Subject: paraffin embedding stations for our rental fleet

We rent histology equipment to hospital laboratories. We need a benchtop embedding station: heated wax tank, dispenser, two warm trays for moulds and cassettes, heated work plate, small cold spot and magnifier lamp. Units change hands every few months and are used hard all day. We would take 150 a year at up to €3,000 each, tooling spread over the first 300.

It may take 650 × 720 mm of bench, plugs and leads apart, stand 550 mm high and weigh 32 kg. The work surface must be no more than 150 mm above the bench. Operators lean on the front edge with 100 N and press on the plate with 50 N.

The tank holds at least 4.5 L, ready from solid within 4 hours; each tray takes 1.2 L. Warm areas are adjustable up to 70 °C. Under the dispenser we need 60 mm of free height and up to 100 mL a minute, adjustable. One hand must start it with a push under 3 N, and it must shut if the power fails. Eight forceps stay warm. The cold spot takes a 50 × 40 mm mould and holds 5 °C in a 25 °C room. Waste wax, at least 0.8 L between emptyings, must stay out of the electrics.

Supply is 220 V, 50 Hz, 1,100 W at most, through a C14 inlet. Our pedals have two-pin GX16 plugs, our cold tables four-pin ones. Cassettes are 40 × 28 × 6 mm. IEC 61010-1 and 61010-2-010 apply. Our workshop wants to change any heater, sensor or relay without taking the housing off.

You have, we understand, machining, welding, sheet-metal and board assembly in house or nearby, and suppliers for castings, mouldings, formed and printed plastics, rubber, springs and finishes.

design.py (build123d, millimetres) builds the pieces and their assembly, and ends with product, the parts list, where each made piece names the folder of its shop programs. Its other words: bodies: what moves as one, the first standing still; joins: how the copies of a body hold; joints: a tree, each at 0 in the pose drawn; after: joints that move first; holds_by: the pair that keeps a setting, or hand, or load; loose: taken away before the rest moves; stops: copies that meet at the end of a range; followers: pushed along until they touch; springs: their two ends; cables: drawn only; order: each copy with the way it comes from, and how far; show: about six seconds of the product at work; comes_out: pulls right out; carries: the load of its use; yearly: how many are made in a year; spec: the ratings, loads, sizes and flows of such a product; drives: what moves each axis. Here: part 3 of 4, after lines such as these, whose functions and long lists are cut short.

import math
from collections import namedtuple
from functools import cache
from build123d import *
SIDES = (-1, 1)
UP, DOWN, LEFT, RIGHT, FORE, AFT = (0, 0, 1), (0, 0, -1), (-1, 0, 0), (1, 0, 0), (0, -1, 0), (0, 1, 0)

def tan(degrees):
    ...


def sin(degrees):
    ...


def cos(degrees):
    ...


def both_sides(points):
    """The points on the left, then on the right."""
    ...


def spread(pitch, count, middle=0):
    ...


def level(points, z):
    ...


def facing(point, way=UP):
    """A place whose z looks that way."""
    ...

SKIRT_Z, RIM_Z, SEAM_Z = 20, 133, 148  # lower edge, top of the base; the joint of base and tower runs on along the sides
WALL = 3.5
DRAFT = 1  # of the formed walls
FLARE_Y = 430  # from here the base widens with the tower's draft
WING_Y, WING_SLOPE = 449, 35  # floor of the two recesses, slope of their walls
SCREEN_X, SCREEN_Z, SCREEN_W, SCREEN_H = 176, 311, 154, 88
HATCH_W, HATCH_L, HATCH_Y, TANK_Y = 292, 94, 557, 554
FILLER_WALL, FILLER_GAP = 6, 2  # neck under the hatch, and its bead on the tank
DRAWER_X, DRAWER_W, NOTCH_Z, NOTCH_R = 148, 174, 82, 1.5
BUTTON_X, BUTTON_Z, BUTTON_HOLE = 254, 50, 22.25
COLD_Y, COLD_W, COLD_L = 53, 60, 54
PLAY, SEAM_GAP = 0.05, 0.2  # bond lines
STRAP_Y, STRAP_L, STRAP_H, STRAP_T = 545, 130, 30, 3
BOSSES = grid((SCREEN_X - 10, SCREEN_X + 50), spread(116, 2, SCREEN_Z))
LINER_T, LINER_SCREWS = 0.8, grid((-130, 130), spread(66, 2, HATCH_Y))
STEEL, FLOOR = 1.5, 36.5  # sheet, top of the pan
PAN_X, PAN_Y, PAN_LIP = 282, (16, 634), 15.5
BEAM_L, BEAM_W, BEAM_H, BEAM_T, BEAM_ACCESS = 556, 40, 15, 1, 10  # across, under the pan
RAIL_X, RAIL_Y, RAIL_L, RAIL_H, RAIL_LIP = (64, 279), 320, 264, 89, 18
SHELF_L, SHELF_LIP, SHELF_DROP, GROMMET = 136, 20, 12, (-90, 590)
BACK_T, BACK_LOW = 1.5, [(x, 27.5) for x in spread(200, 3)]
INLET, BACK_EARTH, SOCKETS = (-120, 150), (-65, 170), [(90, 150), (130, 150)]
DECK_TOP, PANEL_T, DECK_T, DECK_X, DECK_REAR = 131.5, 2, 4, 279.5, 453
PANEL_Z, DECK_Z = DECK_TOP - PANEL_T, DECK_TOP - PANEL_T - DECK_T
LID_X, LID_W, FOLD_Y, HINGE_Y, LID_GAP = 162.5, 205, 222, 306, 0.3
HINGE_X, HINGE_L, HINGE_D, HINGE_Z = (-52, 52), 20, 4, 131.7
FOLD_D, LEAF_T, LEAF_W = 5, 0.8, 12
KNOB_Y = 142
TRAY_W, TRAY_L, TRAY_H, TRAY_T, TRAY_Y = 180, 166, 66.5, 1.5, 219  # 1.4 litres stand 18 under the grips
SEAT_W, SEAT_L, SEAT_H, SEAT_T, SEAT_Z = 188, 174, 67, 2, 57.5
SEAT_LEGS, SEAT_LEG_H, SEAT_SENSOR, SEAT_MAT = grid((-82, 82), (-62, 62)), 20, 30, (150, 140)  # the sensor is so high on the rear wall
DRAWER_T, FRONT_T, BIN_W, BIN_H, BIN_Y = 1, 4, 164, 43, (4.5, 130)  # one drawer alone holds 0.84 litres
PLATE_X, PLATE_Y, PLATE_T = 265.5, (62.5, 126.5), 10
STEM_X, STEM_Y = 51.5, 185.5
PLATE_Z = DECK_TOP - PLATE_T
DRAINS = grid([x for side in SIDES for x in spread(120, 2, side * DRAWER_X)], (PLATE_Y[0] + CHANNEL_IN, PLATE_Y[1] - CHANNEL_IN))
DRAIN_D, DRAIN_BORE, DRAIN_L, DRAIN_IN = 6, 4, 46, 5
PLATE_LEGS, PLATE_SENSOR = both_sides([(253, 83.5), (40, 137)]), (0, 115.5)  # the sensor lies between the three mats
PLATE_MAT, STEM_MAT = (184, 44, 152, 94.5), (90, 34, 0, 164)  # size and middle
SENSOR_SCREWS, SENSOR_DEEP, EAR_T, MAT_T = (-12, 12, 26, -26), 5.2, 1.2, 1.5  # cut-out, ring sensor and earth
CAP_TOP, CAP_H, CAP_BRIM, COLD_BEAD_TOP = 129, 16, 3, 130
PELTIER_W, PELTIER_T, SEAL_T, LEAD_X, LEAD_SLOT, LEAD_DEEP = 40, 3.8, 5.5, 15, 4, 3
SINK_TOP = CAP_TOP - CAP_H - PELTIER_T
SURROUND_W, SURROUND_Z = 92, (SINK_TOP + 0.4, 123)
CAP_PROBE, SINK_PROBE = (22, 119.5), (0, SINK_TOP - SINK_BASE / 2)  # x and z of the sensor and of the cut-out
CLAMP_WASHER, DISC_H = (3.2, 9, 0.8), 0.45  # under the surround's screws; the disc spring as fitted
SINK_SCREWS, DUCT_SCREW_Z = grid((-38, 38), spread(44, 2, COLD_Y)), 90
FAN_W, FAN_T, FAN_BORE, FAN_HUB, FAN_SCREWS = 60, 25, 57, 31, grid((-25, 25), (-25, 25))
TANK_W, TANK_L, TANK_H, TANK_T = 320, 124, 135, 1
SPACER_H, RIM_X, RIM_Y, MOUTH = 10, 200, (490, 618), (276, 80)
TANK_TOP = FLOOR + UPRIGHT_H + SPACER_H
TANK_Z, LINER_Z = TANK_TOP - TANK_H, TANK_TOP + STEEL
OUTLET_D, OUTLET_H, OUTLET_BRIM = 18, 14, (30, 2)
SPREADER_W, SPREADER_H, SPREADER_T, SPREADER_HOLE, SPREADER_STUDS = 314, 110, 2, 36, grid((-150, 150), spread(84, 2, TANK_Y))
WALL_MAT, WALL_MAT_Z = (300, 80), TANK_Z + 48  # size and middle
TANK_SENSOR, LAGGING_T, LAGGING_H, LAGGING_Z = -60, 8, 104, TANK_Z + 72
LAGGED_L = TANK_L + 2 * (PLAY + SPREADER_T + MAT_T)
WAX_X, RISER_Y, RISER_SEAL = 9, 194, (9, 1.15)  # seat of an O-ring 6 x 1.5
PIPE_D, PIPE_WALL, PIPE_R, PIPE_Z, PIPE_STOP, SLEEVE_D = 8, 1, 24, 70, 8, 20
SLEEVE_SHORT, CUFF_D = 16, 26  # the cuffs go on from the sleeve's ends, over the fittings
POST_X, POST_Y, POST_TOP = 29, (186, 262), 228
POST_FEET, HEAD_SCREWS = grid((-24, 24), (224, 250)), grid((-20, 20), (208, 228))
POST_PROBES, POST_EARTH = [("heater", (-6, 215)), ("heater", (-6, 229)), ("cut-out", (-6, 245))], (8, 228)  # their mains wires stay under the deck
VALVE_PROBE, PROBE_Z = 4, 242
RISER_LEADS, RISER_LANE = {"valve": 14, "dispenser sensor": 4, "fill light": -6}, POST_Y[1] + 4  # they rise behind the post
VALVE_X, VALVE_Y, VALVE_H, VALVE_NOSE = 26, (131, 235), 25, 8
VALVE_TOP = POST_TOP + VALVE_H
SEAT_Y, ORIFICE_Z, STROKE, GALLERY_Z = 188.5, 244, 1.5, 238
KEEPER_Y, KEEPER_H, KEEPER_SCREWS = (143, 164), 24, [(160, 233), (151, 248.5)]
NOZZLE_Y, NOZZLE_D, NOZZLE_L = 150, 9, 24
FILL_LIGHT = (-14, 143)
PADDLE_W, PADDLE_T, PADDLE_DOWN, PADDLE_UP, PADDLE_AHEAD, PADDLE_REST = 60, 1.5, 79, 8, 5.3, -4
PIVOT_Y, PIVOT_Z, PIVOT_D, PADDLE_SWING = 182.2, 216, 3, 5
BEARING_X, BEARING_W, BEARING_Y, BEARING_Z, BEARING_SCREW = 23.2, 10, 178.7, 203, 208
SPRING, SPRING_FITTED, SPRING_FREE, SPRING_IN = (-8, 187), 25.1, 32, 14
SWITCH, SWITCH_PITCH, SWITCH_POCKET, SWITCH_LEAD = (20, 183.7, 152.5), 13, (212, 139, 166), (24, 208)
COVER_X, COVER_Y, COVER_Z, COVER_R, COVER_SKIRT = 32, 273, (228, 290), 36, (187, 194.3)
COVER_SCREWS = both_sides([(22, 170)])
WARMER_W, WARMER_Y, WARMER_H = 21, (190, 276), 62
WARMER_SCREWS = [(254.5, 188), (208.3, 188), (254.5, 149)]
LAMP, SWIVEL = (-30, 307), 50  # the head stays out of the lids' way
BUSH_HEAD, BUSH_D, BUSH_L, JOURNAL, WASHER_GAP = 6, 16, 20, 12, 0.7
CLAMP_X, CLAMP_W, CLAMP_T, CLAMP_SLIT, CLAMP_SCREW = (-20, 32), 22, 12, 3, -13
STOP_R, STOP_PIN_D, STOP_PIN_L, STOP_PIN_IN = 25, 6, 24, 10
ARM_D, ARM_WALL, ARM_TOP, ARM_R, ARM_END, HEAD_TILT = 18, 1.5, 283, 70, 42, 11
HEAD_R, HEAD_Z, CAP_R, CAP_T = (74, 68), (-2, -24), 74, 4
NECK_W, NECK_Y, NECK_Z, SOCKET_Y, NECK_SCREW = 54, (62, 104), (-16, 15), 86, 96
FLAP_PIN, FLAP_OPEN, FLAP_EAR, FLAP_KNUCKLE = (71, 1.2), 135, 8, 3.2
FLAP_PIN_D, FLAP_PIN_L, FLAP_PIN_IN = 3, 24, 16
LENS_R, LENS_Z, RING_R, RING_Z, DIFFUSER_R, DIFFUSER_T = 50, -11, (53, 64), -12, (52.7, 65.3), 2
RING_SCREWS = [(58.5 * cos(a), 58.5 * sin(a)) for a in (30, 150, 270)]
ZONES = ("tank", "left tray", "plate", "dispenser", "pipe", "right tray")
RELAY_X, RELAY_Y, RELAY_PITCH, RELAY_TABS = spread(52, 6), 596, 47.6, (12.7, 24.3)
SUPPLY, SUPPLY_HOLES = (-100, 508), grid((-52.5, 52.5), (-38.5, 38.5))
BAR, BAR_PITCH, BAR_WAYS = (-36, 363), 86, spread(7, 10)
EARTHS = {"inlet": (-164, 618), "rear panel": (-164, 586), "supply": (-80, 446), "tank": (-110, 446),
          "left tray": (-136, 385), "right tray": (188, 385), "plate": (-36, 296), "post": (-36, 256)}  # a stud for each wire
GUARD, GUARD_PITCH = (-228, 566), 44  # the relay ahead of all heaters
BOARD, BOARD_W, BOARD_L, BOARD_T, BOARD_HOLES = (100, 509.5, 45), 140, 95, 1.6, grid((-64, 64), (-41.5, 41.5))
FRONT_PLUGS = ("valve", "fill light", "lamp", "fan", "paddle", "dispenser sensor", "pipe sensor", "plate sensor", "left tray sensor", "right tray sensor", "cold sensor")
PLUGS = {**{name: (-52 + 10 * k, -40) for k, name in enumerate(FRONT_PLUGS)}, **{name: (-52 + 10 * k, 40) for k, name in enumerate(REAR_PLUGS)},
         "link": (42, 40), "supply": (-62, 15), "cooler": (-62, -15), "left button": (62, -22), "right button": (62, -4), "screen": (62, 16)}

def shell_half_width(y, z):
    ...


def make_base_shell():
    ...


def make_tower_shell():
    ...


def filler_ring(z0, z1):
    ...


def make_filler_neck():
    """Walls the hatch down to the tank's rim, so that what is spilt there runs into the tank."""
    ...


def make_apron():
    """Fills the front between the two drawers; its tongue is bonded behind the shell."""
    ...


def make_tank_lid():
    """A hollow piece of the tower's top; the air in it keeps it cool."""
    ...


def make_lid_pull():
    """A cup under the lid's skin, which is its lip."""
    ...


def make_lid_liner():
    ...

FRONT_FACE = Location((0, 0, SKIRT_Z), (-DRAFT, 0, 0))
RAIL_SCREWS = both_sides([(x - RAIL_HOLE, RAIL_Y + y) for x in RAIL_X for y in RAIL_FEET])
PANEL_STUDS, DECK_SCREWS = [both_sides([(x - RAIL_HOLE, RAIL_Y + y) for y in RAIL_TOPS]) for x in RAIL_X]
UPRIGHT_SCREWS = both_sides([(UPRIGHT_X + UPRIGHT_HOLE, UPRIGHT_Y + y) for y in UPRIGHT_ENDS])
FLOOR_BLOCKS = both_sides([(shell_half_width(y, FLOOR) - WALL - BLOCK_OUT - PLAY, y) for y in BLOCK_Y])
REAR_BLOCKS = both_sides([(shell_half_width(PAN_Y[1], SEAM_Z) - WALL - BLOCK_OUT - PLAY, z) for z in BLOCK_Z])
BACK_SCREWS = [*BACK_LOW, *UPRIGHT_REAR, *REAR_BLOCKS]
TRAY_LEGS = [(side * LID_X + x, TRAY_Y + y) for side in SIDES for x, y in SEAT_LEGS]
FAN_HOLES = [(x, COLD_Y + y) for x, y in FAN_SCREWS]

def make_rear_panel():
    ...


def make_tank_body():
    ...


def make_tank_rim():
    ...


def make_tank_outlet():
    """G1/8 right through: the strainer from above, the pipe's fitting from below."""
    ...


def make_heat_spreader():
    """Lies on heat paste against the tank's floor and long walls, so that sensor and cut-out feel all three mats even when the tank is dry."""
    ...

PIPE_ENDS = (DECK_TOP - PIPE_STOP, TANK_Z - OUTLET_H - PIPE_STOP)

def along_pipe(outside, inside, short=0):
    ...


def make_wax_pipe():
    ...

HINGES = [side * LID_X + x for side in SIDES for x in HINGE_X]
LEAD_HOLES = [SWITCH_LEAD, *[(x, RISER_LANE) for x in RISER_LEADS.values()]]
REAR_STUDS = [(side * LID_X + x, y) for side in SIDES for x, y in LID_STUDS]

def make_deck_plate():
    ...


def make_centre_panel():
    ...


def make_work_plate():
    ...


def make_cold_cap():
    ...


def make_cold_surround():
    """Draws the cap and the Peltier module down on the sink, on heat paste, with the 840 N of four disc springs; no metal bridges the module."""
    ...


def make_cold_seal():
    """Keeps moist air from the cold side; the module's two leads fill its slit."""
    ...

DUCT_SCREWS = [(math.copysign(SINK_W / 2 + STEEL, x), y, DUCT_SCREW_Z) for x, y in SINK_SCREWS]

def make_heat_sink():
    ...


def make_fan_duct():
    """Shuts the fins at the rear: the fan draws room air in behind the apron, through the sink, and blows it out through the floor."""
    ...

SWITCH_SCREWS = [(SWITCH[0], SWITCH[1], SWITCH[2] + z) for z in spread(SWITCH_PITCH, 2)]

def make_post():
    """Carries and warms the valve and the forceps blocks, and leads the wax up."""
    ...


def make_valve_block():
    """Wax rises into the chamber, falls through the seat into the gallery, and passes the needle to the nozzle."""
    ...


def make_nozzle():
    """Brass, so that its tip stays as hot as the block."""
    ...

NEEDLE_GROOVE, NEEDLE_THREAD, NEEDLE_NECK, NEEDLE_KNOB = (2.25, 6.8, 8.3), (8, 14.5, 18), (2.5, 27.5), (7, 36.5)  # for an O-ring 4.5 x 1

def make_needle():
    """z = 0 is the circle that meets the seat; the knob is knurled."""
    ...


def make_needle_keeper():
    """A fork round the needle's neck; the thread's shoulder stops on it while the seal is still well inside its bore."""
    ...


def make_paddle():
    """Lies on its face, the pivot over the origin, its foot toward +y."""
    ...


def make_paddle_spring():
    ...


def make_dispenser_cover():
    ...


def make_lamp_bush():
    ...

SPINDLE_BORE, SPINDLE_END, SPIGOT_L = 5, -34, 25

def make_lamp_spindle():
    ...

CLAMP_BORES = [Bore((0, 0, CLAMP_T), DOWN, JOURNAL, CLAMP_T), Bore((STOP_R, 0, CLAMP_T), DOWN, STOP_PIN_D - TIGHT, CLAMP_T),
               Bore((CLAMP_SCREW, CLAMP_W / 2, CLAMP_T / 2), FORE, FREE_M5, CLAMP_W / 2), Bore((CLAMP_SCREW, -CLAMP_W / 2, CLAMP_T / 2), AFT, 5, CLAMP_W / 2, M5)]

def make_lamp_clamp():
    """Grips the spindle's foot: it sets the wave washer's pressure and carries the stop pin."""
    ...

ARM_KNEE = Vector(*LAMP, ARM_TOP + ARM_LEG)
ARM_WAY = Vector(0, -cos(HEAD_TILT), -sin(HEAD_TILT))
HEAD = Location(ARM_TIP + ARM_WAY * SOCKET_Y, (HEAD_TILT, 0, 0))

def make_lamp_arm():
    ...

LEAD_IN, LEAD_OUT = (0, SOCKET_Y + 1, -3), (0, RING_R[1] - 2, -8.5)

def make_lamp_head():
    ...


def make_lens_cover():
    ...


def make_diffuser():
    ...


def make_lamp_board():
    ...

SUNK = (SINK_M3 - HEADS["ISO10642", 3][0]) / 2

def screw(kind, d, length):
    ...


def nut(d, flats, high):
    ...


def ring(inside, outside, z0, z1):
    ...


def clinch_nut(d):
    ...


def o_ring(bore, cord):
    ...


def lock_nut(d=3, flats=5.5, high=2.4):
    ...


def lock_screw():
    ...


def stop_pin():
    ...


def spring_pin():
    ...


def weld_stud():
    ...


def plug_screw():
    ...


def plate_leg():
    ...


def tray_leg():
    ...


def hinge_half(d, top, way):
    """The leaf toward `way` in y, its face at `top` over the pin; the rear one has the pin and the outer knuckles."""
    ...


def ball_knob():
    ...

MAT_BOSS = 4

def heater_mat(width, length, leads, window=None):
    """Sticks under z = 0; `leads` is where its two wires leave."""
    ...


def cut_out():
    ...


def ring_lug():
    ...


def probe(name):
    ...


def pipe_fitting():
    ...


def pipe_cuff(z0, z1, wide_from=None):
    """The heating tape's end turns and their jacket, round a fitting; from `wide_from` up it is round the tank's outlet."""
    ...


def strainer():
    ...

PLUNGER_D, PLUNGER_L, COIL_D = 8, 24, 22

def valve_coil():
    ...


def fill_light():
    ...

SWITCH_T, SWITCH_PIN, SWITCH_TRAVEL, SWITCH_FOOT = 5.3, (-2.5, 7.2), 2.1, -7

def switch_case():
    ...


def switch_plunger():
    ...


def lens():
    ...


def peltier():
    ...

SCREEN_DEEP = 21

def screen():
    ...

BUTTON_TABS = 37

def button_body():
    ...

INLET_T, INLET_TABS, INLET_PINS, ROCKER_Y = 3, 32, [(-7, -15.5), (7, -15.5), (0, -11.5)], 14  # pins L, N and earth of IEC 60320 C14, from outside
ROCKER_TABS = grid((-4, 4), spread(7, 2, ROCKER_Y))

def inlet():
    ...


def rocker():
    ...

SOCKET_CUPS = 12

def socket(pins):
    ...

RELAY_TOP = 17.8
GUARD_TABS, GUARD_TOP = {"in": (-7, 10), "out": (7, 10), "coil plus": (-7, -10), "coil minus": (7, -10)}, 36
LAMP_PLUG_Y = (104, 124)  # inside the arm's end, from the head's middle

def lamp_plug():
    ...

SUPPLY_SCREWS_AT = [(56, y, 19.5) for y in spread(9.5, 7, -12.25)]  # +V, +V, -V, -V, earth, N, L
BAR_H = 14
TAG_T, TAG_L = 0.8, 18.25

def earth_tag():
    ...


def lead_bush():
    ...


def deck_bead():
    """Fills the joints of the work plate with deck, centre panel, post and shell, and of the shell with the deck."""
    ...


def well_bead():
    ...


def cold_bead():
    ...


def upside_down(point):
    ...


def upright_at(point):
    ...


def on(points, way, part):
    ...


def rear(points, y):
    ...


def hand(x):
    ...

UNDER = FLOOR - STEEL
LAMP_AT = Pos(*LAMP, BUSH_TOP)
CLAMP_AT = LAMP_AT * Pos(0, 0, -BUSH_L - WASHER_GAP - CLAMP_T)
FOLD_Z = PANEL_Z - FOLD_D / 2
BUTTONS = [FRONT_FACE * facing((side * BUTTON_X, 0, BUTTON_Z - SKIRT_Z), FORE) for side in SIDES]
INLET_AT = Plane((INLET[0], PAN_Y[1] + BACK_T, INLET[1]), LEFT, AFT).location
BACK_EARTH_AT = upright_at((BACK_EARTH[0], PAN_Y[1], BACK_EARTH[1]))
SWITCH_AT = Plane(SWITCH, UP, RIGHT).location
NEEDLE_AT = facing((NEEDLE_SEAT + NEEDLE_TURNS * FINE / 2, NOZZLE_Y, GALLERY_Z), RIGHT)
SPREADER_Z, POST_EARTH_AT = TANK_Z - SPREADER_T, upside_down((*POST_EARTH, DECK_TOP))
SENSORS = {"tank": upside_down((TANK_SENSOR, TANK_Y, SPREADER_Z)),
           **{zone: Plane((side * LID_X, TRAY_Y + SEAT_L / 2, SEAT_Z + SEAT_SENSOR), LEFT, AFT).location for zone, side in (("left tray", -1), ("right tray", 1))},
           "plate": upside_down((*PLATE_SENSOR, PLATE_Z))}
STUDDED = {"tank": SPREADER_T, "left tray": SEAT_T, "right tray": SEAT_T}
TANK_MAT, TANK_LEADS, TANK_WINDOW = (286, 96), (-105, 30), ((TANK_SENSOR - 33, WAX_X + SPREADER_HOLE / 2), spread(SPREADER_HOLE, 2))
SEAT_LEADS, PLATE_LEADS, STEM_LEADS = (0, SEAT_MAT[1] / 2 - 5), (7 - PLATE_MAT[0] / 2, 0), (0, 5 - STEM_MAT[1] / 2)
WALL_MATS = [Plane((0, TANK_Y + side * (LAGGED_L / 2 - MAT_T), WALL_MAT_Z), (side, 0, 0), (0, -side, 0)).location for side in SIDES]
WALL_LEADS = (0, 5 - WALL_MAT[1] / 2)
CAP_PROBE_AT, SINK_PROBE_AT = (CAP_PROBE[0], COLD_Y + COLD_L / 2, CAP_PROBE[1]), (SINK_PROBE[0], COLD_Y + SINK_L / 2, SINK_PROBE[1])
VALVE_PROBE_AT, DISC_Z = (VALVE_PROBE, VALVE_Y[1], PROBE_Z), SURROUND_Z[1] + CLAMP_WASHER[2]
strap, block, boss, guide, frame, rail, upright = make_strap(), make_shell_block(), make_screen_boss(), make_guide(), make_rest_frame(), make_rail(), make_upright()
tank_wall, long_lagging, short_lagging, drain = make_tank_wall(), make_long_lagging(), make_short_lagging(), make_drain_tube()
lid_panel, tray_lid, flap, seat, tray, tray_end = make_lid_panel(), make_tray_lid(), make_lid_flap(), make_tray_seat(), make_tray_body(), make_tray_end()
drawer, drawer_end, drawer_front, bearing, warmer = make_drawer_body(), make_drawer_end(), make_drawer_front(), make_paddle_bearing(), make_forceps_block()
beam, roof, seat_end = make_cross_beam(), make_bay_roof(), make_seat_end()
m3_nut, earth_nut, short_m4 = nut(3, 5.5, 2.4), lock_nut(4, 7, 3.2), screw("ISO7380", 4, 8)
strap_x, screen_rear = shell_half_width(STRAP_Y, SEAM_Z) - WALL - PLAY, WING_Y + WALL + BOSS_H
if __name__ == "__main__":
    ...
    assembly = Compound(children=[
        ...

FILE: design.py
        Pos(0, 0, FLOOR + FAN_T) * make_fan_duct(),  # Fan duct-1
        *on(level(FAN_HOLES, FLOOR + FAN_T + STEEL), UP, clinch_nut(4)),  # Duct nut
        *on(level(FAN_HOLES, UNDER), DOWN, screw("ISO7380", 4, 30)),  # Fan screw
        Pos(0, 0, SINK_TOP) * make_heat_sink(),  # Heat sink-1
        *[facing(point, (hand(point[0]), 0, 0)) * screw("ISO7380", 3, 6) for point in DUCT_SCREWS],  # Duct screw
        Pos(0, COLD_Y, SINK_TOP) * peltier(),  # Peltier module-1
        Pos(0, COLD_Y, SINK_TOP) * make_cold_seal(),  # Cold seal-1
        Pos(0, 0, CAP_TOP - CAP_H) * make_cold_cap(),  # Cold spot-1
        Pos(0, 0, SURROUND_Z[0]) * make_cold_surround(),  # Cold surround-1
        *on(level(SINK_SCREWS, SURROUND_Z[1]), UP, ring(*CLAMP_WASHER[:2], 0, CLAMP_WASHER[2])),  # Surround washer
        *on(level(SINK_SCREWS, DISC_Z), UP, ring(4.2, 8, 0, DISC_H)),  # Surround disc
        *on(level(SINK_SCREWS, DISC_Z + DISC_H), UP, screw("ISO7380", 3, 25)),  # Surround screw
        facing(CAP_PROBE_AT, FORE) * probe("sensor"),  # Cold sensor-1
        facing(SINK_PROBE_AT, FORE) * probe("cut-out"),  # Sink cut-out-1

        Pos(0, 0, PLATE_Z) * make_work_plate(),  # Work plate-1
        *[Pos(x, y, PLATE_Z + DRAIN_IN) * drain for x, y in DRAINS],  # Drain tube
        *[Location((side * PLATE_MAT[2], PLATE_MAT[3], PLATE_Z), (0, 0, 90 - 90 * side)) * heater_mat(*PLATE_MAT[:2], PLATE_LEADS) for side in SIDES],  # Plate heater
        Pos(*STEM_MAT[2:], PLATE_Z) * heater_mat(*STEM_MAT[:2], STEM_LEADS),  # Stem heater-1
        *on(level(PLATE_LEGS, FLOOR), UP, plate_leg()),  # Plate leg
        *on(level(PLATE_LEGS, UNDER), DOWN, short_m4),  # Plate leg screw
        *[Pos(side * LID_X, TRAY_Y, SEAT_Z) * seat for side in SIDES],  # Tray seat
        *[Plane((side * LID_X + way * (SEAT_W / 2 - SEAT_T), TRAY_Y, SEAT_Z), (0, way, 0), (way, 0, 0)).location * seat_end for side in SIDES for way in SIDES],  # Seat end
        *[Pos(side * LID_X, TRAY_Y, SEAT_Z) * heater_mat(*SEAT_MAT, SEAT_LEADS) for side in SIDES],  # Tray heater
        *on(level(TRAY_LEGS, FLOOR), UP, tray_leg()),  # Seat leg
        *on(level(TRAY_LEGS, UNDER), DOWN, screw("ISO7380", 3, 6)),  # Seat leg screw
        *on(level(TRAY_LEGS, SEAT_Z), DOWN, weld_stud()),  # Seat stud
        *[Pos(side * LID_X, TRAY_Y) * well_bead() for side in SIDES],  # Well bead
        *[Pos(side * LID_X, TRAY_Y, SEAT_Z + SEAT_T) * tray for side in SIDES],  # Tray body
        *[Plane((side * LID_X + way * TRAY_W / 2, TRAY_Y, SEAT_Z + SEAT_T), (0, -way, 0), (-way, 0, 0)).location * tray_end for side in SIDES for way in SIDES],  # Tray end
        *[place * cut_out() for place in SENSORS.values()],  # Thermal cut-out
        *[place * Pos(SENSOR_SCREWS[2], 0) * ring_lug() for place in SENSORS.values()],  # Ring sensor
        *[place * Pos(SENSOR_SCREWS[3], 0) * ring_lug() for place in SENSORS.values()],  # Earth lug
        *[SENSORS[zone] * Pos(x, 0, -t) * ring(0, 3, 0, 8) for zone, t in STUDDED.items() for x in SENSOR_SCREWS],  # Sensor stud
        *[SENSORS[zone] * Pos(x, 0, EAR_T) * lock_nut() for zone in STUDDED for x in SENSOR_SCREWS],  # Sensor nut
        *[SENSORS["plate"] * Pos(x, 0, EAR_T) * lock_screw() for x in SENSOR_SCREWS],  # Sensor screw

        Pos(0, 0, DECK_Z) * make_deck_plate(),  # Deck plate-1
        *[Plane((side * x, RAIL_Y, FLOOR + RAIL_H / 2), UP, (-side, 0, 0)).location * rail for side in SIDES for x in RAIL_X],  # Rail
        *on(level(RAIL_SCREWS, FLOOR + STEEL), UP, clinch_nut(4)),  # Rail foot nut
        *on(level(DECK_SCREWS, DECK_Z - STEEL), DOWN, clinch_nut(3)),  # Rail top nut
        *on(level(RAIL_SCREWS, UNDER - BEAM_T), DOWN, short_m4),  # Rail screw
        *on(level(DECK_SCREWS, PANEL_Z - SUNK), UP, screw("ISO10642", 3, 8)),  # Deck screw
        Pos(0, 0, PANEL_Z) * make_centre_panel(),  # Centre panel-1
        *on(level(PANEL_STUDS, PANEL_Z), DOWN, weld_stud()),  # Panel stud
        *on(level(PANEL_STUDS, DECK_Z - STEEL), DOWN, m3_nut),  # Panel nut
        *[Pos(side * LID_X, 0, PANEL_Z) * lid_panel for side in SIDES],  # Lid panel
        *on(level(REAR_STUDS, PANEL_Z), DOWN, weld_stud()),  # Lid stud
        *on(level(REAR_STUDS, DECK_Z), DOWN, ring(3.2, 7, 0, 0.5)),  # Lid washer
        *on(level(REAR_STUDS, DECK_Z - 0.5), DOWN, m3_nut),  # Lid nut
        *[Pos(side * LID_X, 0, PANEL_Z) * tray_lid for side in SIDES],  # Tray lid
        *[Pos(side * LID_X, 0, PANEL_Z) * flap for side in SIDES],  # Lid flap
        *[Pos(x, HINGE_Y, HINGE_Z) * hinge_half(HINGE_D, PANEL_Z - HINGE_Z, 1) for x in HINGES],  # Lid hinge rear
        *[Pos(x, HINGE_Y, HINGE_Z) * hinge_half(HINGE_D, PANEL_Z - HINGE_Z, -1) for x in HINGES],  # Lid hinge front
        *[Pos(x, FOLD_Y, FOLD_Z) * hinge_half(FOLD_D, PANEL_Z - FOLD_Z, 1) for x in HINGES],  # Flap hinge rear
        *[Pos(x, FOLD_Y, FOLD_Z) * hinge_half(FOLD_D, PANEL_Z - FOLD_Z, -1) for x in HINGES],  # Flap hinge front
        *on(both_sides([(LID_X, KNOB_Y, DECK_TOP)]), UP, ball_knob()),  # Lid knob
        *on(both_sides([(LID_X, KNOB_Y, PANEL_Z)]), DOWN, ring(4.3, 9, 0, 0.8)),  # Knob washer
        *on(both_sides([(LID_X, KNOB_Y, PANEL_Z - 0.8)]), DOWN, short_m4),  # Knob screw

        *on(level(LEAD_HOLES, DECK_Z), UP, lead_bush()),  # Lead bush
        Pos(0, 0, 0) * make_post(),  # Dispenser post-1
        *on(level(POST_FEET, DECK_Z), DOWN, screw("ISO7380", 4, 12)),  # Post screw
        POST_EARTH_AT * ring_lug(),  # Post earth lug-1
        POST_EARTH_AT * Pos(0, 0, EAR_T) * lock_screw(),  # Post earth screw-1
        Pos(WAX_X, RISER_Y, POST_TOP - RISER_SEAL[1] / 2) * o_ring(6, 1.5),  # Riser seal-1
        Pos(0, 0, 0) * make_valve_block(),  # Valve block-1
        *on(level(HEAD_SCREWS, VALVE_TOP), UP, screw("ISO4762", 4, 35)),  # Valve screw
        facing((WAX_X, VALVE_Y[0], GALLERY_Z), FORE) * plug_screw(),  # Gallery plug-1
        Pos(WAX_X, SEAT_Y, VALVE_TOP) * valve_coil(),  # Valve solenoid-1
        Pos(WAX_X, SEAT_Y, ORIFICE_Z) * ring(0, PLUNGER_D, 0, PLUNGER_L),  # Valve plunger-1
        NEEDLE_AT * make_needle(),  # Flow needle-1
        NEEDLE_AT * Pos(0, 0, sum(NEEDLE_GROOVE[1:]) / 2) * o_ring(2 * NEEDLE_GROOVE[0], 1),  # Needle seal-1
        Plane((VALVE_X, 0, 0), AFT, RIGHT).location * make_needle_keeper(),  # Needle keeper-1
        *on([(VALVE_X + STEEL, y, z) for y, z in KEEPER_SCREWS], RIGHT, screw("ISO7380", 3, 6)),  # Keeper screw

        Pos(0, NOZZLE_Y, POST_TOP) * make_nozzle(),  # Nozzle-1
        Pos(*FILL_LIGHT, POST_TOP) * fill_light(),  # Fill light-1
        *[Pos(*at, DECK_TOP) * probe(name) for name, at in POST_PROBES[:2]],  # Cartridge heater
        *[Pos(*at, DECK_TOP) * probe(name) for name, at in POST_PROBES[2:]],  # Probe cut-out
        facing(VALVE_PROBE_AT, FORE) * probe("sensor"),  # Probe sensor-1
        *[Pos(side * BEARING_X, 0, 0) * bearing for side in SIDES],  # Paddle bearing
        *on(both_sides([(BEARING_X, BEARING_Y + SUNK, BEARING_SCREW)]), FORE, screw("ISO10642", 3, 12)),  # Bearing screw
        Location((0, PIVOT_Y, PIVOT_Z), (PADDLE_REST - 90, 0, 0)) * Pos(0, 0, -PADDLE_AHEAD - PADDLE_T) * make_paddle(),  # Paddle-1
        facing((-PADDLE_W / 2, PIVOT_Y, PIVOT_Z), RIGHT) * ring(0, PIVOT_D, 0, PADDLE_W),  # Paddle pin-1
        facing((SPRING[0], POST_Y[0] + SPRING_IN, SPRING[1]), FORE) * make_paddle_spring(),  # Paddle spring-1
        SWITCH_AT * switch_case(),  # Paddle switch-1
        SWITCH_AT * switch_plunger(),  # Switch plunger-1
        *on([(x + SWITCH_T, y, z) for x, y, z in SWITCH_SCREWS], RIGHT, screw("ISO7380", 3, 10)),  # Switch screw
        *[Pos(side * (POST_X + WARMER_W / 2), 0, 0) * warmer for side in SIDES],  # Forceps block
        *[facing((side * (POST_X + WARMER_W), y, z), (side, 0, 0)) * screw("ISO7380", 3, 30) for side in SIDES for y, z in WARMER_SCREWS],  # Forceps screw
        Pos(0, 0, 0) * make_dispenser_cover(),  # Dispenser cover-1
        *on(rear(COVER_SCREWS, COVER_Y), AFT, screw("ISO7380", 3, 16)),  # Cover screw

        Pos(0, 0, 0) * make_wax_pipe(),  # Wax pipe-1
        Pos(0, 0, 0) * along_pipe(SLEEVE_D, PIPE_D, SLEEVE_SHORT),  # Pipe heater-1
        Pos(WAX_X, RISER_Y) * pipe_cuff(PIPE_ENDS[0] - SLEEVE_SHORT, PLATE_Z - 1),  # Post cuff-1
        Pos(WAX_X, TANK_Y) * pipe_cuff(PIPE_ENDS[1] - SLEEVE_SHORT, TANK_Z - OUTLET_BRIM[1], TANK_Z - OUTLET_H),  # Tank cuff-1
        *on([(WAX_X, RISER_Y, DECK_TOP), (WAX_X, TANK_Y, TANK_Z - OUTLET_H)], DOWN, pipe_fitting()),  # Pipe fitting
        Pos(0, TANK_Y, TANK_Z) * make_tank_body(),  # Tank body-1
        *[Plane((side * (TANK_W / 2 - TANK_T), TANK_Y, TANK_Z), (0, side, 0), (side, 0, 0)).location * tank_wall for side in SIDES],  # Tank wall
        Pos(0, 0, TANK_TOP) * make_tank_rim(),  # Tank rim-1
        Pos(WAX_X, TANK_Y, TANK_Z) * make_tank_outlet(),  # Tank outlet-1
        *on(level(SPREADER_STUDS, TANK_Z), DOWN, weld_stud()),  # Tank stud
        Pos(0, 0, SPREADER_Z) * make_heat_spreader(),  # Heat spreader-1
        *on(level(SPREADER_STUDS, SPREADER_Z), DOWN, lock_nut()),  # Spreader nut
        Pos(WAX_X, TANK_Y, TANK_Z + TANK_T) * strainer(),  # Strainer-1
        Pos(0, TANK_Y, SPREADER_Z) * heater_mat(*TANK_MAT, TANK_LEADS, TANK_WINDOW),  # Tank heater-1
        *[place * heater_mat(*WALL_MAT, WALL_LEADS) for place in WALL_MATS],  # Wall heater
        *[Plane((0, TANK_Y + side * LAGGED_L / 2, LAGGING_Z), RIGHT, (0, side, 0)).location * long_lagging for side in SIDES],  # Long lagging
        *[Plane((side * TANK_W / 2, TANK_Y, LAGGING_Z), AFT, (side, 0, 0)).location * short_lagging for side in SIDES],  # Short lagging
        *on(level(UPRIGHT_SCREWS, TANK_TOP), DOWN, ring(4.3, 8, 0, SPACER_H)),  # Tank spacer
        *on(level(UPRIGHT_SCREWS, LINER_Z), UP, screw("ISO7380", 4, 16)),  # Tank screw
        Pos(0, 0, 0) * make_tank_lid(),  # Tank lid-1
        Pos(0, 0, LINER_Z + LINER_T) * make_lid_pull(),  # Lid pull-1
        Pos(0, 0, LINER_Z) * make_lid_liner(),  # Lid liner-1
        *on(level(LINER_SCREWS, LINER_Z), DOWN, screw("TAPPING", 2.9, 9.5)),  # Liner screw

        LAMP_AT * make_lamp_bush(),  # Lamp bush-1
        facing((*LAMP, DECK_Z), DOWN) * nut(BUSH_D, 24, 8),  # Bush nut-1
        LAMP_AT * make_lamp_spindle(),  # Lamp spindle-1
        LAMP_AT * Pos(0, 0, -BUSH_L - WASHER_GAP / 2 - 0.25) * ring(13, 24, 0, 0.5),  # Wave washer-1
        CLAMP_AT * make_lamp_clamp(),  # Lamp clamp-1
        CLAMP_AT * facing(CLAMP_BORES[2].at, AFT) * screw("ISO4762", 5, 20),  # Clamp screw-1
        CLAMP_AT * Pos(STOP_R, 0, CLAMP_T - STOP_PIN_IN) * stop_pin(),  # Stop pin-1
        LAMP_AT * Pos(0, 0, SPINDLE_END) * ring(2.6, SPINDLE_BORE, 0, 10),  # Lead sleeve-1
        Pos(0, 0, 0) * make_lamp_arm(),  # Lamp arm-1
        HEAD * lamp_plug(),  # Lamp plug-1
        HEAD * make_lamp_head(),  # Lamp head-1
        HEAD * facing((0, NECK_SCREW, NECK_Z[0]), DOWN) * ring(3, 4, -5, 0),  # Head insert-1
        HEAD * facing((0, NECK_SCREW, NECK_Z[0]), DOWN) * screw("ISO7380", 3, 10),  # Head screw-1
        HEAD * Pos(0, 0, LENS_Z) * lens(),  # Lens-1
        HEAD * upside_down((0, 0, RING_Z)) * make_lamp_board(),  # Lamp board-1
        *[HEAD * facing((x, y, RING_Z - BOARD_T), DOWN) * screw("TAPPING", 2.2, 6.5) for x, y in RING_SCREWS],  # Lamp board screw
        HEAD * Pos(0, 0, HEAD_Z[1]) * make_diffuser(),  # Diffuser-1
        HEAD * make_lens_cover(),  # Lens cover-1
        *[HEAD * facing((side * (NECK_W / 2 - FLAP_PIN_IN), *FLAP_PIN), (-side, 0, 0)) * spring_pin() for side in SIDES],  # Cover pin

        Pos(0, 0, 0) * make_base_shell(),  # Base shell-1
        Pos(0, 0, 0) * make_tower_shell(),  # Tower shell-1
        FRONT_FACE * make_apron(),  # Apron-1
        Pos(0, 0, 0) * make_filler_neck(),  # Filler neck-1
        Pos(0, 0, 0) * filler_ring(LINER_Z, LINER_Z + FILLER_GAP),  # Filler bead-1
        Pos(0, 0, 0) * deck_bead(),  # Deck bead-1
        Pos(0, 0, 0) * cold_bead(),  # Cold bead-1
        *[Plane((side * strap_x, STRAP_Y, SEAM_Z), (side * sin(DRAFT), cos(DRAFT), 0), (-side * cos(DRAFT), sin(DRAFT), 0)).location * strap for side in SIDES],  # Shell strap
        *[Location((x, y, FLOOR), (0, 0, 90 - hand(x) * (90 + DRAFT * (y > FLARE_Y)))) * block for x, y in FLOOR_BLOCKS],  # Floor block
        *[Plane((x, PAN_Y[1], z), (hand(x), 0, 0), FORE).location * block for x, z in REAR_BLOCKS],  # Rear block
        *on(level(FLOOR_BLOCKS, FLOOR), DOWN, ring(4, 5, -6, 0)),  # Floor insert
        *on(rear(REAR_BLOCKS, PAN_Y[1]), AFT, ring(4, 5, -6, 0)),  # Rear insert
        *on(level(FLOOR_BLOCKS, UNDER), DOWN, short_m4),  # Shell screw
        *on(rear(BOSSES, WING_Y + WALL), AFT, boss),  # Screen boss
        *on(rear(BOSSES, screen_rear), AFT, ring(3, 4, -5, 0)),  # Screen insert
        upright_at((SCREEN_X, WING_Y, SCREEN_Z)) * screen(),  # Touch screen-1
        *on(rear(BOSSES, screen_rear + BOARD_T), AFT, screw("ISO7045", 3, 6)),  # Screen screw
        *[place * button_body() for place in BUTTONS],  # Button body
        *[place * ring(0, 17, -0.3, 2.5) for place in BUTTONS],  # Button
        *[place * Pos(0, 0, -WALL - 3) * nut(22, 25, 3) for place in BUTTONS],  # Button nut
        upright_at((0, PAN_Y[1] + BACK_T, 0)) * make_rear_panel(),  # Rear panel-1
        *on(rear(BACK_SCREWS, PAN_Y[1] + BACK_T), AFT, short_m4),  # Rear screw
        BACK_EARTH_AT * Pos(0, 0, -BACK_T) * ring(0, 4, 0, 12),  # Rear earth stud-1
        BACK_EARTH_AT * earth_tag(),  # Rear earth tag-1
        BACK_EARTH_AT * Pos(0, 0, TAG_T) * earth_nut,  # Rear earth nut-1
        INLET_AT * inlet(),  # Mains inlet-1
        INLET_AT * Location((0, ROCKER_Y, INLET_T - 1), (0, -9, 0)) * rocker(),  # Mains rocker-1
        *[INLET_AT * Pos(x, 0, INLET_T - SUNK) * screw("ISO10642", 3, 8) for x in spread(40, 2)],  # Inlet screw
        *[INLET_AT * facing((x, 0, -BACK_T), DOWN) * m3_nut for x in spread(40, 2)],  # Inlet nut
        facing(*rear(SOCKETS[:1], PAN_Y[1]), AFT) * socket(2),  # Pedal socket-1
        facing(*rear(SOCKETS[1:], PAN_Y[1]), AFT) * socket(4),  # Link socket-1
        *on(rear(SOCKETS, PAN_Y[1] + BACK_T), AFT, nut(16, 18, 2)),  # Socket nut

        *[Pos(side * DRAWER_X, sum(BIN_Y) / 2, FLOOR) * drawer for side in SIDES],  # Drawer body
        *[upright_at((side * DRAWER_X, y, FLOOR)) * drawer_end for side in SIDES for y in (BIN_Y[0] + DRAWER_T, BIN_Y[1])],  # Drawer end
        *[upright_at((side * DRAWER_X, BIN_Y[0] - PLAY, SKIRT_Z)) * drawer_front for side in SIDES],  # Drawer front
    ])


# ======================================== Product
WHITE, PALE = "#f1f1ef paint", "#e6e6e4 paint"
GALVANISED, STAINLESS, SHEET_AL, BAR_AL = "galvanised steel DX51D", "stainless steel 304", "aluminium 5052-H32", "aluminium 6061-T6"
LID_OPEN, FOLD_RANGE, DRAWER_OUT = 134.9, (-7.6, 156.6), 130


def made(material, finish, *names, **more):
    return {name: {"folder": name.lower().replace(" ", "_"), "material": material, "finish": finish, **more} for name in names}


def standard(size, *names, **more):
    return {name: {"bought": size, **more} for name in names}


def unit(name, text, material, finish, grams, *threads, **more):
    return {name: {"bought": text, "material": material, "finish": finish, "grams": grams, **({"threads": list(threads)} if threads else {}), **more}}


def thread(male, d, pitch, z0, z1, x=0, y=0):
    return {"male": male, "d": d, "pitch": pitch, "from": [x, y, z0], "to": [x, y, z1]}


def tapped(holes):
    return [{"male": False, "d": d, "pitch": pitch, "from": list(at), "to": list(Vector(at) + Vector(way) * depth)} for at, way, d, depth, pitch in holes if pitch]


def each(name, last, first=1):
    return [f"{name}-{k}" for k in range(first, last + 1)]


def half_of(name, count, side):
    """The copies on the left (0) or on the right (1)."""
    return each(name, count // 2 * (side + 1), count // 2 * side + 1)


def join(how, pieces, hosts):
    """Shares the pieces out evenly among the hosts."""
    return [[piece, hosts[k * len(hosts) // len(pieces)], how] for k, piece in enumerate(pieces)]


def put(pieces, way=None, travel=25, **more):
    return {"put": [pieces] if isinstance(pieces, str) else pieces, **({"from": list(way), "travel": travel} if way else {}), **more}


def group(name, steps, way, travel):
    return [{"group": name, "steps": steps}, put("@" + name, way, travel)]


def in_head(point):
    return tuple((HEAD * Pos(point)).position)


def lead(d, colour, *points, bodies=("frame",)):
    """A wire along straight runs; a fourth number is the radius of that bend."""
    spots, through = [Vector(point[:3]) for point in points], []
    ways = [(b - a).normalized() for a, b in zip(spots, spots[1:])]
    through.append((0, spots[0], ways[0]))
    for k in range(1, len(spots) - 1):
        turn = ways[k - 1].get_angle(ways[k])
        room = [(spots[k] - spots[n]).length * (0.95 if n in (0, len(spots) - 1) else 0.48) for n in (k - 1, k + 1)]
        leg = points[k][3] * tan(turn / 2) if len(points[k]) > 3 else min(max(4 * d * tan(turn / 2), 2), *room)
        through += [(k, spots[k] - ways[k - 1] * leg, ways[k - 1]), (k, spots[k] + ways[k] * leg, ways[k])]
    through.append((len(spots), spots[-1], ways[-1]))
    return {"d": d, "finish": f"{colour} plastic", "through": [[bodies[min(k, len(bodies) - 1)], [round(v, 2) for v in spot], [round(v, 4) for v in way]] for k, spot, way in through]}


def on_part(place, *point):
    return tuple((place * Pos(point)).position)


def plug(name, offset=0):
    return (BOARD[0] + PLUGS[name][0] + offset, BOARD[1] + PLUGS[name][1], BOARD[2] + BOARD_T)


def raised(point, z):
    return (point[0], point[1], z)


def relay_tab(k, side, mains):
    """Load terminals 1 and 2 lie at the rear; in front, input 4 (minus) is on the left and 3 (plus) on the right."""
    return (RELAY_X[k] + side * RELAY_TABS[0], RELAY_Y + (RELAY_TABS[1] if mains else -RELAY_TABS[1]), FLOOR + RELAY_TOP)


def bar_way(k):
    return (BAR[0], BAR[1] + BAR_WAYS[k], FLOOR + BAR_H)


def guard_tab(name):
    return on_part(Pos(*GUARD, FLOOR), *GUARD_TABS[name], GUARD_TOP)


def supply_screw(k):
    return on_part(Pos(*SUPPLY, FLOOR), *SUPPLY_SCREWS_AT[k])


def hop(d, colour, a, b, z):
    return lead(d, colour, a, raised(a, z), raised(b, z), b)


WIRE, PAIR, CORD, RIBBON = 2, 2.6, 3.6, 1.4  # single core, two cores, four cores, two cores side by side
SIGNAL_X = 36  # lane of the small leads
MAT_LEADS = {"tank": (TANK_LEADS[0], TANK_Y + TANK_LEADS[1], SPREADER_Z - MAT_BOSS), "stem": (0, STEM_MAT[3] + STEM_LEADS[1], PLATE_Z - MAT_BOSS),
             **{f"{name} tray": (side * LID_X, TRAY_Y + SEAT_LEADS[1], SEAT_Z - MAT_BOSS) for name, side in (("left", -1), ("right", 1))},
             **{f"{name} plate": (side * (PLATE_MAT[2] + PLATE_LEADS[0]), PLATE_MAT[3], PLATE_Z - MAT_BOSS) for name, side in (("left", -1), ("right", 1))}}


def mains_wiring():
    """Inlet, fuse, switch, guard relay, solid state relays, cut-outs, heaters and back by the neutral bar."""
    inlet_tab = lambda x, y: on_part(INLET_AT, x, y, -INLET_TABS)
    tab = lambda zone, side: on_part(SENSORS[zone], 6 * side, 0, 20)
    mat = lambda zone, side: (MAT_LEADS[zone][0] + 3 * side, *MAT_LEADS[zone][1:])
    ahead = lambda point, by: (point[0], point[1] - by, point[2])
    live, neutral = (lambda *points: lead(WIRE, "brown", *points)), (lambda *points: lead(WIRE, "blue", *points))

    def from_relay(zone):
        k = ZONES.index(zone)
        start, x, z = relay_tab(k, 1, True), -28 + 3.5 * k, 72 + 3 * k
        return [start, raised(start, z), (x, RELAY_Y - 24, z), (x, TANK_Y - 20, z), (x, TANK_Y - 50, FLOOR + 6), (x, BAR[1] - 30, FLOOR + 6)]

    def to_bar(k, z):
        return [raised(bar_way(k), z), bar_way(k)]

    wires = []
    for make, pin, low, high, away in ((live, INLET_PINS[0], *ROCKER_TABS[:2], 24), (neutral, INLET_PINS[1], *ROCKER_TABS[2:], 30)):
        wires.append(make(inlet_tab(*pin), ahead(inlet_tab(*pin), 14), ahead(inlet_tab(*low), 14), inlet_tab(*low)))
        start = inlet_tab(*high)
        ends = [(start[0], start[1] - away, 120), raised(guard_tab("in"), 120), guard_tab("in")] if make is live else [(start[0], start[1] - away, 100), (BAR[0], SUPPLY[1], 100), *to_bar(9, 100)]
        wires.append(make(start, ahead(start, away), *ends))
    wires += [hop(WIRE, "brown", relay_tab(k, -1, True), relay_tab(k + 1, -1, True), 67) for k in range(5)]
    start = guard_tab("out")
    wires += [live(start, raised(start, 92), (-160, start[1], 92), raised(relay_tab(0, -1, True), 92), relay_tab(0, -1, True)), hop(WIRE, "brown", guard_tab("in"), supply_screw(6), 112),
              neutral(supply_screw(5), raised(supply_screw(5), 74), (-32, SUPPLY[1] - 10, 74), *to_bar(8, 74))]

    gx, gy = GROMMET
    start = relay_tab(0, 1, True)
    wires += [live(start, raised(start, 95), (gx - 3, gy - 3, 120), (gx - 3, gy - 3, 275), raised(tab("tank", 1), 280), tab("tank", 1)),
              hop(WIRE, "brown", tab("tank", -1), mat("tank", 1), 286),
              neutral(mat("tank", -1), raised(mat("tank", -1), 280), (gx - 3, gy + 3, 265), (gx - 3, gy + 3, 106), (BAR[0], SUPPLY[1], 106), *to_bar(7, 106))]
    for k, place in enumerate(WALL_MATS):
        from_wall = lambda side, z: [on_part(place, 3 * side, WALL_LEADS[1], -MAT_BOSS), *[on_part(place, 3 * side, y, -MAT_BOSS - 9) for y in (WALL_LEADS[1], z - WALL_MAT_Z)]]
        wires += [make(*from_wall(side, z), raised(end, z), end) for make, side, z, end in ((live, 1, 282 - 3 * k, tab("tank", -1)), (neutral, -1, 274 - 3 * k, mat("tank", -1)))]
    for zone, side, way in (("left tray", -1, 2), ("right tray", 1, 3)):
        run, feed, out, heater, y, low = from_relay(zone), tab(zone, side), tab(zone, -side), mat(zone, -side), BAR[1] - 18, FLOOR + 6
        wires += [live(*run[:-1], (run[-1][0], BAR[1] + 54, low), (run[-1][0], y, FLOOR + 19), (feed[0], y, FLOOR + 19), (feed[0], y, feed[2]), feed),
                  live(out, ahead(out, -10), raised(ahead(out, -10), low), raised(mat(zone, side), low), mat(zone, side)),
                  neutral(heater, raised(heater, low), (side * 110, heater[1], low), (side * 110, bar_way(way)[1], FLOOR + 20), (side * 55, bar_way(way)[1], FLOOR + 20), *to_bar(way, FLOOR + 22))]
    run, low = from_relay("plate"), PLATE_Z - 32
    feed = [tab("plate", 1), raised(tab("plate", 1), low - 4)]
    wires += [live(*run, (run[-1][0], PLATE_SENSOR[1] + 22, FLOOR + 6), (run[-1][0], PLATE_SENSOR[1], low - 12), raised(tab("plate", -1), low), tab("plate", -1)),
              live(*feed, raised(mat("stem", 1), low + 10), mat("stem", 1)), neutral(mat("stem", -1), raised(mat("stem", -1), low), (-24, STEM_Y, low), *to_bar(4, low))]
    for zone, side, way in (("left plate", -1, 0), ("right plate", 1, 1)):
        inner, outer = mat(zone, -side), mat(zone, side)
        wires += [live(*feed, (side * 32, PLATE_SENSOR[1] + 3, low - 4), raised(inner, low + 10), inner),
                  neutral(outer, raised(outer, low), (side * 22, PLATE_Y[1] - 4, low - 12), (-28 + 4 * way, NOZZLE_Y, low - 16), *to_bar(way, low - 16))]
    run, (*heaters, first) = from_relay("dispenser"), [(*at, DECK_TOP) for _, at in POST_PROBES]
    wires.append(live(*run, (run[-1][0], first[1] + 1.5, FLOOR + 6), raised(ahead(first, -1.5), 105), ahead(first, -1.5)))
    for k, heater in enumerate(heaters):
        wires += [hop(WIRE, "brown", ahead(first, 1.5), ahead(heater, -1.5), 111 + 4 * k), neutral(ahead(heater, 1.5), raised(ahead(heater, 1.5), 95), (-24, 250, 82 + 3 * k), *to_bar(5, 82 + 3 * k))]
    run, jacket = from_relay("pipe"), lambda y: (WAX_X - SLEEVE_D / 2, y, PIPE_Z)
    wires += [live(*run, raised(run[-1], PIPE_Z), jacket(run[-1][1])), neutral(jacket(bar_way(6)[1]), *to_bar(6, PIPE_Z))]

    earth = lambda *points: lead(WIRE + 0.4, "#7fae2e", *points)
    tags = {name: (x, y - TAG_L, FLOOR + 2.5) for name, (x, y) in EARTHS.items()}
    from_tag = lambda name, z: [tags[name], ahead(tags[name], 8), raised(ahead(tags[name], 8), z)]
    lugs = {"post": POST_EARTH_AT, **{zone: place * Pos(SENSOR_SCREWS[3], 0) for zone, place in SENSORS.items()}}
    to_lug = lambda zone: [on_part(lugs[zone], 0, y, z) for y, z in ((-24, 17), (-24, 2), (-14, 2))]
    start, back = inlet_tab(*INLET_PINS[2]), on_part(BACK_EARTH_AT, 0, -TAG_L, 2.5)
    return [*wires, earth(*from_tag("inlet", 120), ahead(start, 20), start), earth(*from_tag("rear panel", 85), (back[0] - 45, back[1] - 12, 105), raised(back, 115), back),
            earth(*from_tag("supply", 80), raised(supply_screw(4), 80), supply_screw(4)), earth(*from_tag("tank", 95), (gx - 5, gy - 30, 125), (gx - 5, gy, 160), (gx - 5, gy, 270), *to_lug("tank")),
            *[earth(*from_tag(zone, z), *to_lug(zone)) for zone, z in (("plate", 62), ("post", 68))],
            *[earth(*from_tag(zone, to_lug(zone)[1][2]), *to_lug(zone)[1:]) for zone in ("left tray", "right tray")]]


def low_voltage_wiring():
    def from_front(name, y):
        z = 60 + 4 * FRONT_PLUGS.index(name)
        return [plug(name), raised(plug(name), z), (SIGNAL_X, plug(name)[1], z), (SIGNAL_X, y, z)]

    def up_the_post(name, z):
        x = RISER_LEADS[name]
        return [*from_front(name, RISER_LANE + 30), (24, RISER_LANE + 8, 98), (x, RISER_LANE, DECK_Z - 12), (x, RISER_LANE, z)]

    def to_ring(zone):
        return [on_part(SENSORS[zone], SENSOR_SCREWS[2], y, 2) for y in (-26, -14)]

    def from_plug(name, z):
        return [plug(name), raised(plug(name), z)]

    def cores(*points, ends=((), ())):
        """Red and black side by side, each on to its own terminal."""
        apart = lambda side: [tuple(Vector(point) + Vector(0.8, 0.6 * (0 < k < len(points) - 1), 0.6 * (k > 0)) * side) for k, point in enumerate(points)]
        return [lead(1.3, colour, *apart(side), *end) for side, colour, end in zip(SIDES, ("red", "black"), ends)]

    pair = lambda colour, *points, **more: lead(PAIR, colour, *points, **more)
    wires = [hop(WIRE + 0.4, colour, supply_screw(k), (plug("supply")[0], plug("supply")[1] + y, plug("supply")[2]), z) for colour, k, y, z in (("red", 0, 2.5, 94), ("black", 2, -2.5, 90))]
    for k, zone in enumerate(ZONES):
        for side, colour in ((-1, "red"), (1, "black")):
            start, end, z = plug(f"{zone} relay", 1.25 * side), relay_tab(k, -side, False), 64 + 4 * k + side
            wires.append(lead(1.4, colour, start, raised(start, z), (start[0], end[1], z), raised(end, z), end))
    for side, colour, name in ((-1, "red", "coil plus"), (1, "black", "coil minus")):
        start, end, z = plug("guard relay", 1.25 * side), guard_tab(name), 130 + 2 * side
        wires.append(lead(1.4, colour, start, raised(start, z), (start[0] - 20, 530, z), (-190, 530, z), raised(end, z), end))
    # The module's red lead takes 12 V from the rear pole, through the sink's cut-out; its black lead goes to the switched front pole.
    to_cooler = lambda side: [(plug("cooler")[0], plug("cooler")[1] - 2.5 * side, z) for z in (plug("cooler")[2], 56)] + [(31 + side, y, 54) for y in (450, 115)]
    to_module = lambda side: [(LEAD_X + side, y, SINK_TOP + 1.7) for y in (100, COLD_Y + PELTIER_W / 2)]
    to_sink = lambda side: [(SINK_PROBE[0] + 1.5 * side, y, SINK_PROBE[1]) for y in (100, SINK_PROBE_AT[1])]
    wires += [lead(1.8, "red", *to_cooler(-1), *to_sink(-1)), lead(1.8, "red", *to_sink(1)[::-1], *to_module(-1)), lead(1.8, "black", *to_cooler(1), *to_module(1))]
    coil, top = (WAX_X, SEAT_Y + COIL_D / 2, VALVE_TOP + 12), VALVE_TOP + 8
    wires += [
        *cores(*up_the_post("valve", coil[2]), coil),
        pair("white", *up_the_post("fill light", top), (FILL_LIGHT[0], VALVE_Y[1] - 15, top), (*FILL_LIGHT, top), (*FILL_LIGHT, POST_TOP + 14)),
        pair("grey", *up_the_post("dispenser sensor", PROBE_Z), VALVE_PROBE_AT),
        pair("grey", *from_front("cold sensor", 165), (30, 145, 96), (CAP_PROBE[0], 99, 96), (CAP_PROBE[0], 99, CAP_PROBE[1]), CAP_PROBE_AT),
        pair("grey", *from_front("pipe sensor", BAR[1]), (WAX_X + SLEEVE_D / 2, BAR[1], PIPE_Z)),
        pair("grey", *from_front("plate sensor", 215), raised(to_ring("plate")[0], 100), *to_ring("plate")),
        pair("grey", *from_front("left tray sensor", 430), (0, 415, 100), (-46, 398, 100), (-50, 398, FLOOR + 17), (-110, 398, FLOOR + 17), (to_ring("left tray")[0][0], 335, FLOOR + 17), *to_ring("left tray")),
        pair("grey", *from_plug("right tray sensor", 61), (to_ring("right tray")[0][0], 335, 61), *to_ring("right tray")),
        pair("grey", *from_plug("tank sensor", 200), (GROMMET[0] + 3, GROMMET[1], 215), (GROMMET[0] + 3, GROMMET[1], 280), raised(to_ring("tank")[0], 295), *to_ring("tank")),
        *cores(*from_front("fan", 160), (0, 110, FLOOR + 2.5), (0, COLD_Y + FAN_W / 2, FLOOR + 2.5)),
        *cores(*from_front("paddle", SWITCH_LEAD[1]), (*SWITCH_LEAD, 100), (*SWITCH_LEAD, SWITCH[2] - 3), ends=[[on_part(SWITCH_AT, x, SWITCH_FOOT, SWITCH_T / 2)] for x in (-4, 0)]),
        pair("white", *from_front("lamp", 345), (24, 335, 88), (*LAMP, 88), (*ARM_KNEE, ARM_R), in_head((0, LAMP_PLUG_Y[1], 0)), bodies=["frame"] * 6 + ["lamp"]),
        pair("white", *map(in_head, [(0, LAMP_PLUG_Y[0], 0), (0, SOCKET_Y + 10, -1), LEAD_IN, LEAD_OUT, (0, RING_R[0] + 5, RING_Z)]), bodies=["lamp"]),
        lead(CORD, "grey", *from_plug("screen", 200), (150, 482, 220), (150, 482, SCREEN_Z), (150, WING_Y + SCREEN_DEEP, SCREEN_Z))]
    on_shell = lambda y, z: (shell_half_width(y, z) - WALL - RIBBON / 2 - PLAY, y, z)
    for name, side, z in (("left button", -1, 104), ("right button", 1, 100)):
        run = [(150, 524, z), (230, 524, z), on_shell(520, 66), on_shell(FLARE_Y, 66), on_shell(54, 66), (BUTTON_X, 46, 64), (BUTTON_X, 46, BUTTON_Z)]
        for way, colour, tab in ((-1, "grey", (0, -5.5)), (1, "red", (0, 5.5))):  # the contact's pair, the light's pair
            rise = [(x, y + 2.5 * way, h) for x, y, h in from_plug(name, z + 1.5 * way)]
            wires.append(lead(RIBBON, colour, *rise, *[(side * x, y, h + 1.5 * way) for x, y, h in run], on_part(BUTTONS[side > 0], *tab, -BUTTON_TABS)))
    for name, d, (x, z) in zip(("pedal", "link"), (PAIR, CORD), SOCKETS):
        wires.append(lead(d, "grey", *from_plug(name, z), (x, RELAY_Y, z), (x, PAN_Y[1] - SOCKET_CUPS, z)))
    return wires


SIDE_NAMES = ("left", "right")
HEAD_UP, HEAD_DOWN = (0, -sin(HEAD_TILT), cos(HEAD_TILT)), (0, sin(HEAD_TILT), -cos(HEAD_TILT))
FRONT_OUT, FRONT_IN = (0, -cos(DRAFT), sin(DRAFT)), (0, cos(DRAFT), -sin(DRAFT))
OUTWARD, INWARD = (LEFT, RIGHT), (RIGHT, LEFT)


def sensor_steps(k, way=DOWN, back=UP):
    parts, (studs, nuts) = put([f"Thermal cut-out-{k}", f"Ring sensor-{k}", f"Earth lug-{k}"], way), [each(name, 4 * k, 4 * k - 3) for name in ("Sensor stud", "Sensor nut")]
    return [put(studs, back, 10), parts, put(nuts, way)] if k <= len(STUDDED) else [parts, put(each("Sensor screw", 4), way)]


def rail_steps(k):
    tops = [put(half_of("Rail top nut", 6, k // 3), DOWN, 8)] if k % 2 == 0 else []
    return group(f"rail {k}", [put(f"Rail-{k}"), put(each("Rail foot nut", 2 * k, 2 * k - 1), UP, 8), *tops], DOWN, 30)

def lid_steps(s):
    hinges = lambda kind: [*half_of(f"{kind} hinge rear", 4, s), *half_of(f"{kind} hinge front", 4, s)]
    return group(f"{SIDE_NAMES[s]} lids", [
        put(f"Lid panel-{s + 1}"), put(half_of("Lid stud", 8, s), DOWN), put(hinges("Lid"), DOWN), put(f"Tray lid-{s + 1}", FORE), put(hinges("Flap"), DOWN), put(f"Lid flap-{s + 1}", UP),
        put(f"Knob washer-{s + 1}", DOWN), put(f"Knob screw-{s + 1}", DOWN), put(f"Lid knob-{s + 1}", UP)], UP, 30)


DISPENSER = [
    put("Dispenser post-1"), put([*each("Cartridge heater", 2), "Probe cut-out-1"], DOWN, 70), put(["Pipe fitting-1", "Post earth lug-1"], DOWN), put("Post earth screw-1", DOWN),
    put(["Paddle switch-1", "Switch plunger-1"], RIGHT), put(each("Switch screw", 2), RIGHT), put(each("Paddle bearing", 2), FORE), put(each("Bearing screw", 2), FORE),
    put("Paddle spring-1", FORE), put("Paddle-1", FORE), put("Paddle pin-1", LEFT, 65), put("Riser seal-1", UP),
    *group("valve", [
        put("Valve block-1"), put("Gallery plug-1", FORE), put("Nozzle-1", DOWN), put("Fill light-1", DOWN), put("Probe sensor-1", AFT, 30),
        *group("needle", [put("Flow needle-1"), put("Needle seal-1", LEFT)], RIGHT, 35), put("Needle keeper-1", AFT), put(each("Keeper screw", 2), RIGHT),
        put(["Valve solenoid-1", "Valve plunger-1"], UP)], UP, 40),
    put(each("Valve screw", 4), UP, 40),
    *[step for s in (0, 1) for step in (put(f"Forceps block-{s + 1}", OUTWARD[s]), put(half_of("Forceps screw", 6, s), OUTWARD[s], 35))],
    put("Dispenser cover-1", UP, 160), put(each("Cover screw", 2), AFT)]

DECK = [
    put("Deck plate-1"),
    *group("centre panel", [put("Centre panel-1"), put(each("Panel stud", 6), DOWN)], UP, 20),
    *lid_steps(0), *lid_steps(1), put(each("Lid washer", 8), DOWN), put(each("Lid nut", 8), DOWN),
    *[step for k in (1, 2, 3, 4) for step in rail_steps(k)], put(each("Panel nut", 6), DOWN, 12), put(each("Deck screw", 6), UP),
    *group("dispenser", DISPENSER, UP, 40), put([*each("Post screw", 4), *each("Lead bush", 4)], DOWN),
    put("Lamp bush-1", UP), put("Bush nut-1", DOWN),
    *group("arm", [put("Lamp spindle-1"), put("Lead sleeve-1", DOWN), put("Lamp arm-1", UP, 30), put("Lamp plug-1", ARM_WAY, 45)], UP, 40),
    put("Wave washer-1", DOWN), *group("clamp", [put("Lamp clamp-1"), put("Stop pin-1", UP)], DOWN, 30), put("Clamp screw-1", AFT),
    put("Wax pipe-1", DOWN), put("Pipe heater-1", in_place="wound"), put("Post cuff-1", in_place="wound")]

TANK = [
    put("Tank body-1"), put("Tank outlet-1", DOWN), put(each("Tank stud", 4), DOWN), put("Tank wall-1", LEFT), put("Tank wall-2", RIGHT), put("Tank rim-1", UP),
    *group("spreader", [put("Heat spreader-1"), *sensor_steps(1), put("Tank heater-1", DOWN), put("Wall heater-1", FORE), put("Wall heater-2", AFT)], DOWN, SPREADER_H + 10), put(each("Spreader nut", 4), DOWN),
    put("Pipe fitting-2", DOWN), put("Strainer-1", UP, 160),
    put("Long lagging-1", FORE), put("Long lagging-2", AFT), put("Short lagging-1", LEFT), put("Short lagging-2", RIGHT)]

# The blocks are bonded while screwed to a spare pan and rear panel, and the bosses while screwed to the screen in its window, so their inserts meet the holes.
HOUSING = [
    put("Base shell-1"), put("Tower shell-1", UP), put("Filler neck-1", DOWN), put("Apron-1", AFT), put([*each("Button body", 2), *each("Button", 2)], FRONT_OUT, 45), put(each("Button nut", 2), FRONT_IN, 40),
    *[put([f"Shell strap-{s + 1}", *half_of("Floor block", 6, s), *half_of("Rear block", 4, s)], INWARD[s]) for s in (0, 1)],
    put(each("Floor insert", 6), DOWN), put(each("Rear insert", 4), AFT), put(each("Screen boss", 4), AFT), put(each("Screen insert", 4), AFT),
    put("Touch screen-1", AFT), put(each("Screen screw", 4), AFT)]

ORDER = [
    put("Chassis pan-1"), put([*each("Floor nut", 16), *each("Board standoff", 4), *each("Earth stud", 8), *each("Foot nut", 4)], DOWN), put(each("Rear nut", 3), FORE, 8),
    put(each("Drawer guide", 4), UP), put(each("Guide rivet", 8), DOWN), put(each("Bay roof", 2), UP, 55), put(each("Roof rivet", 4), UP),
    put(each("Rest frame", 2), UP, 40), put(each("Frame rivet", 4), UP), put(each("Foot", 4), DOWN, 40),
    put(each("Earth tag", 8), UP), put(each("Earth nut", 8), UP),
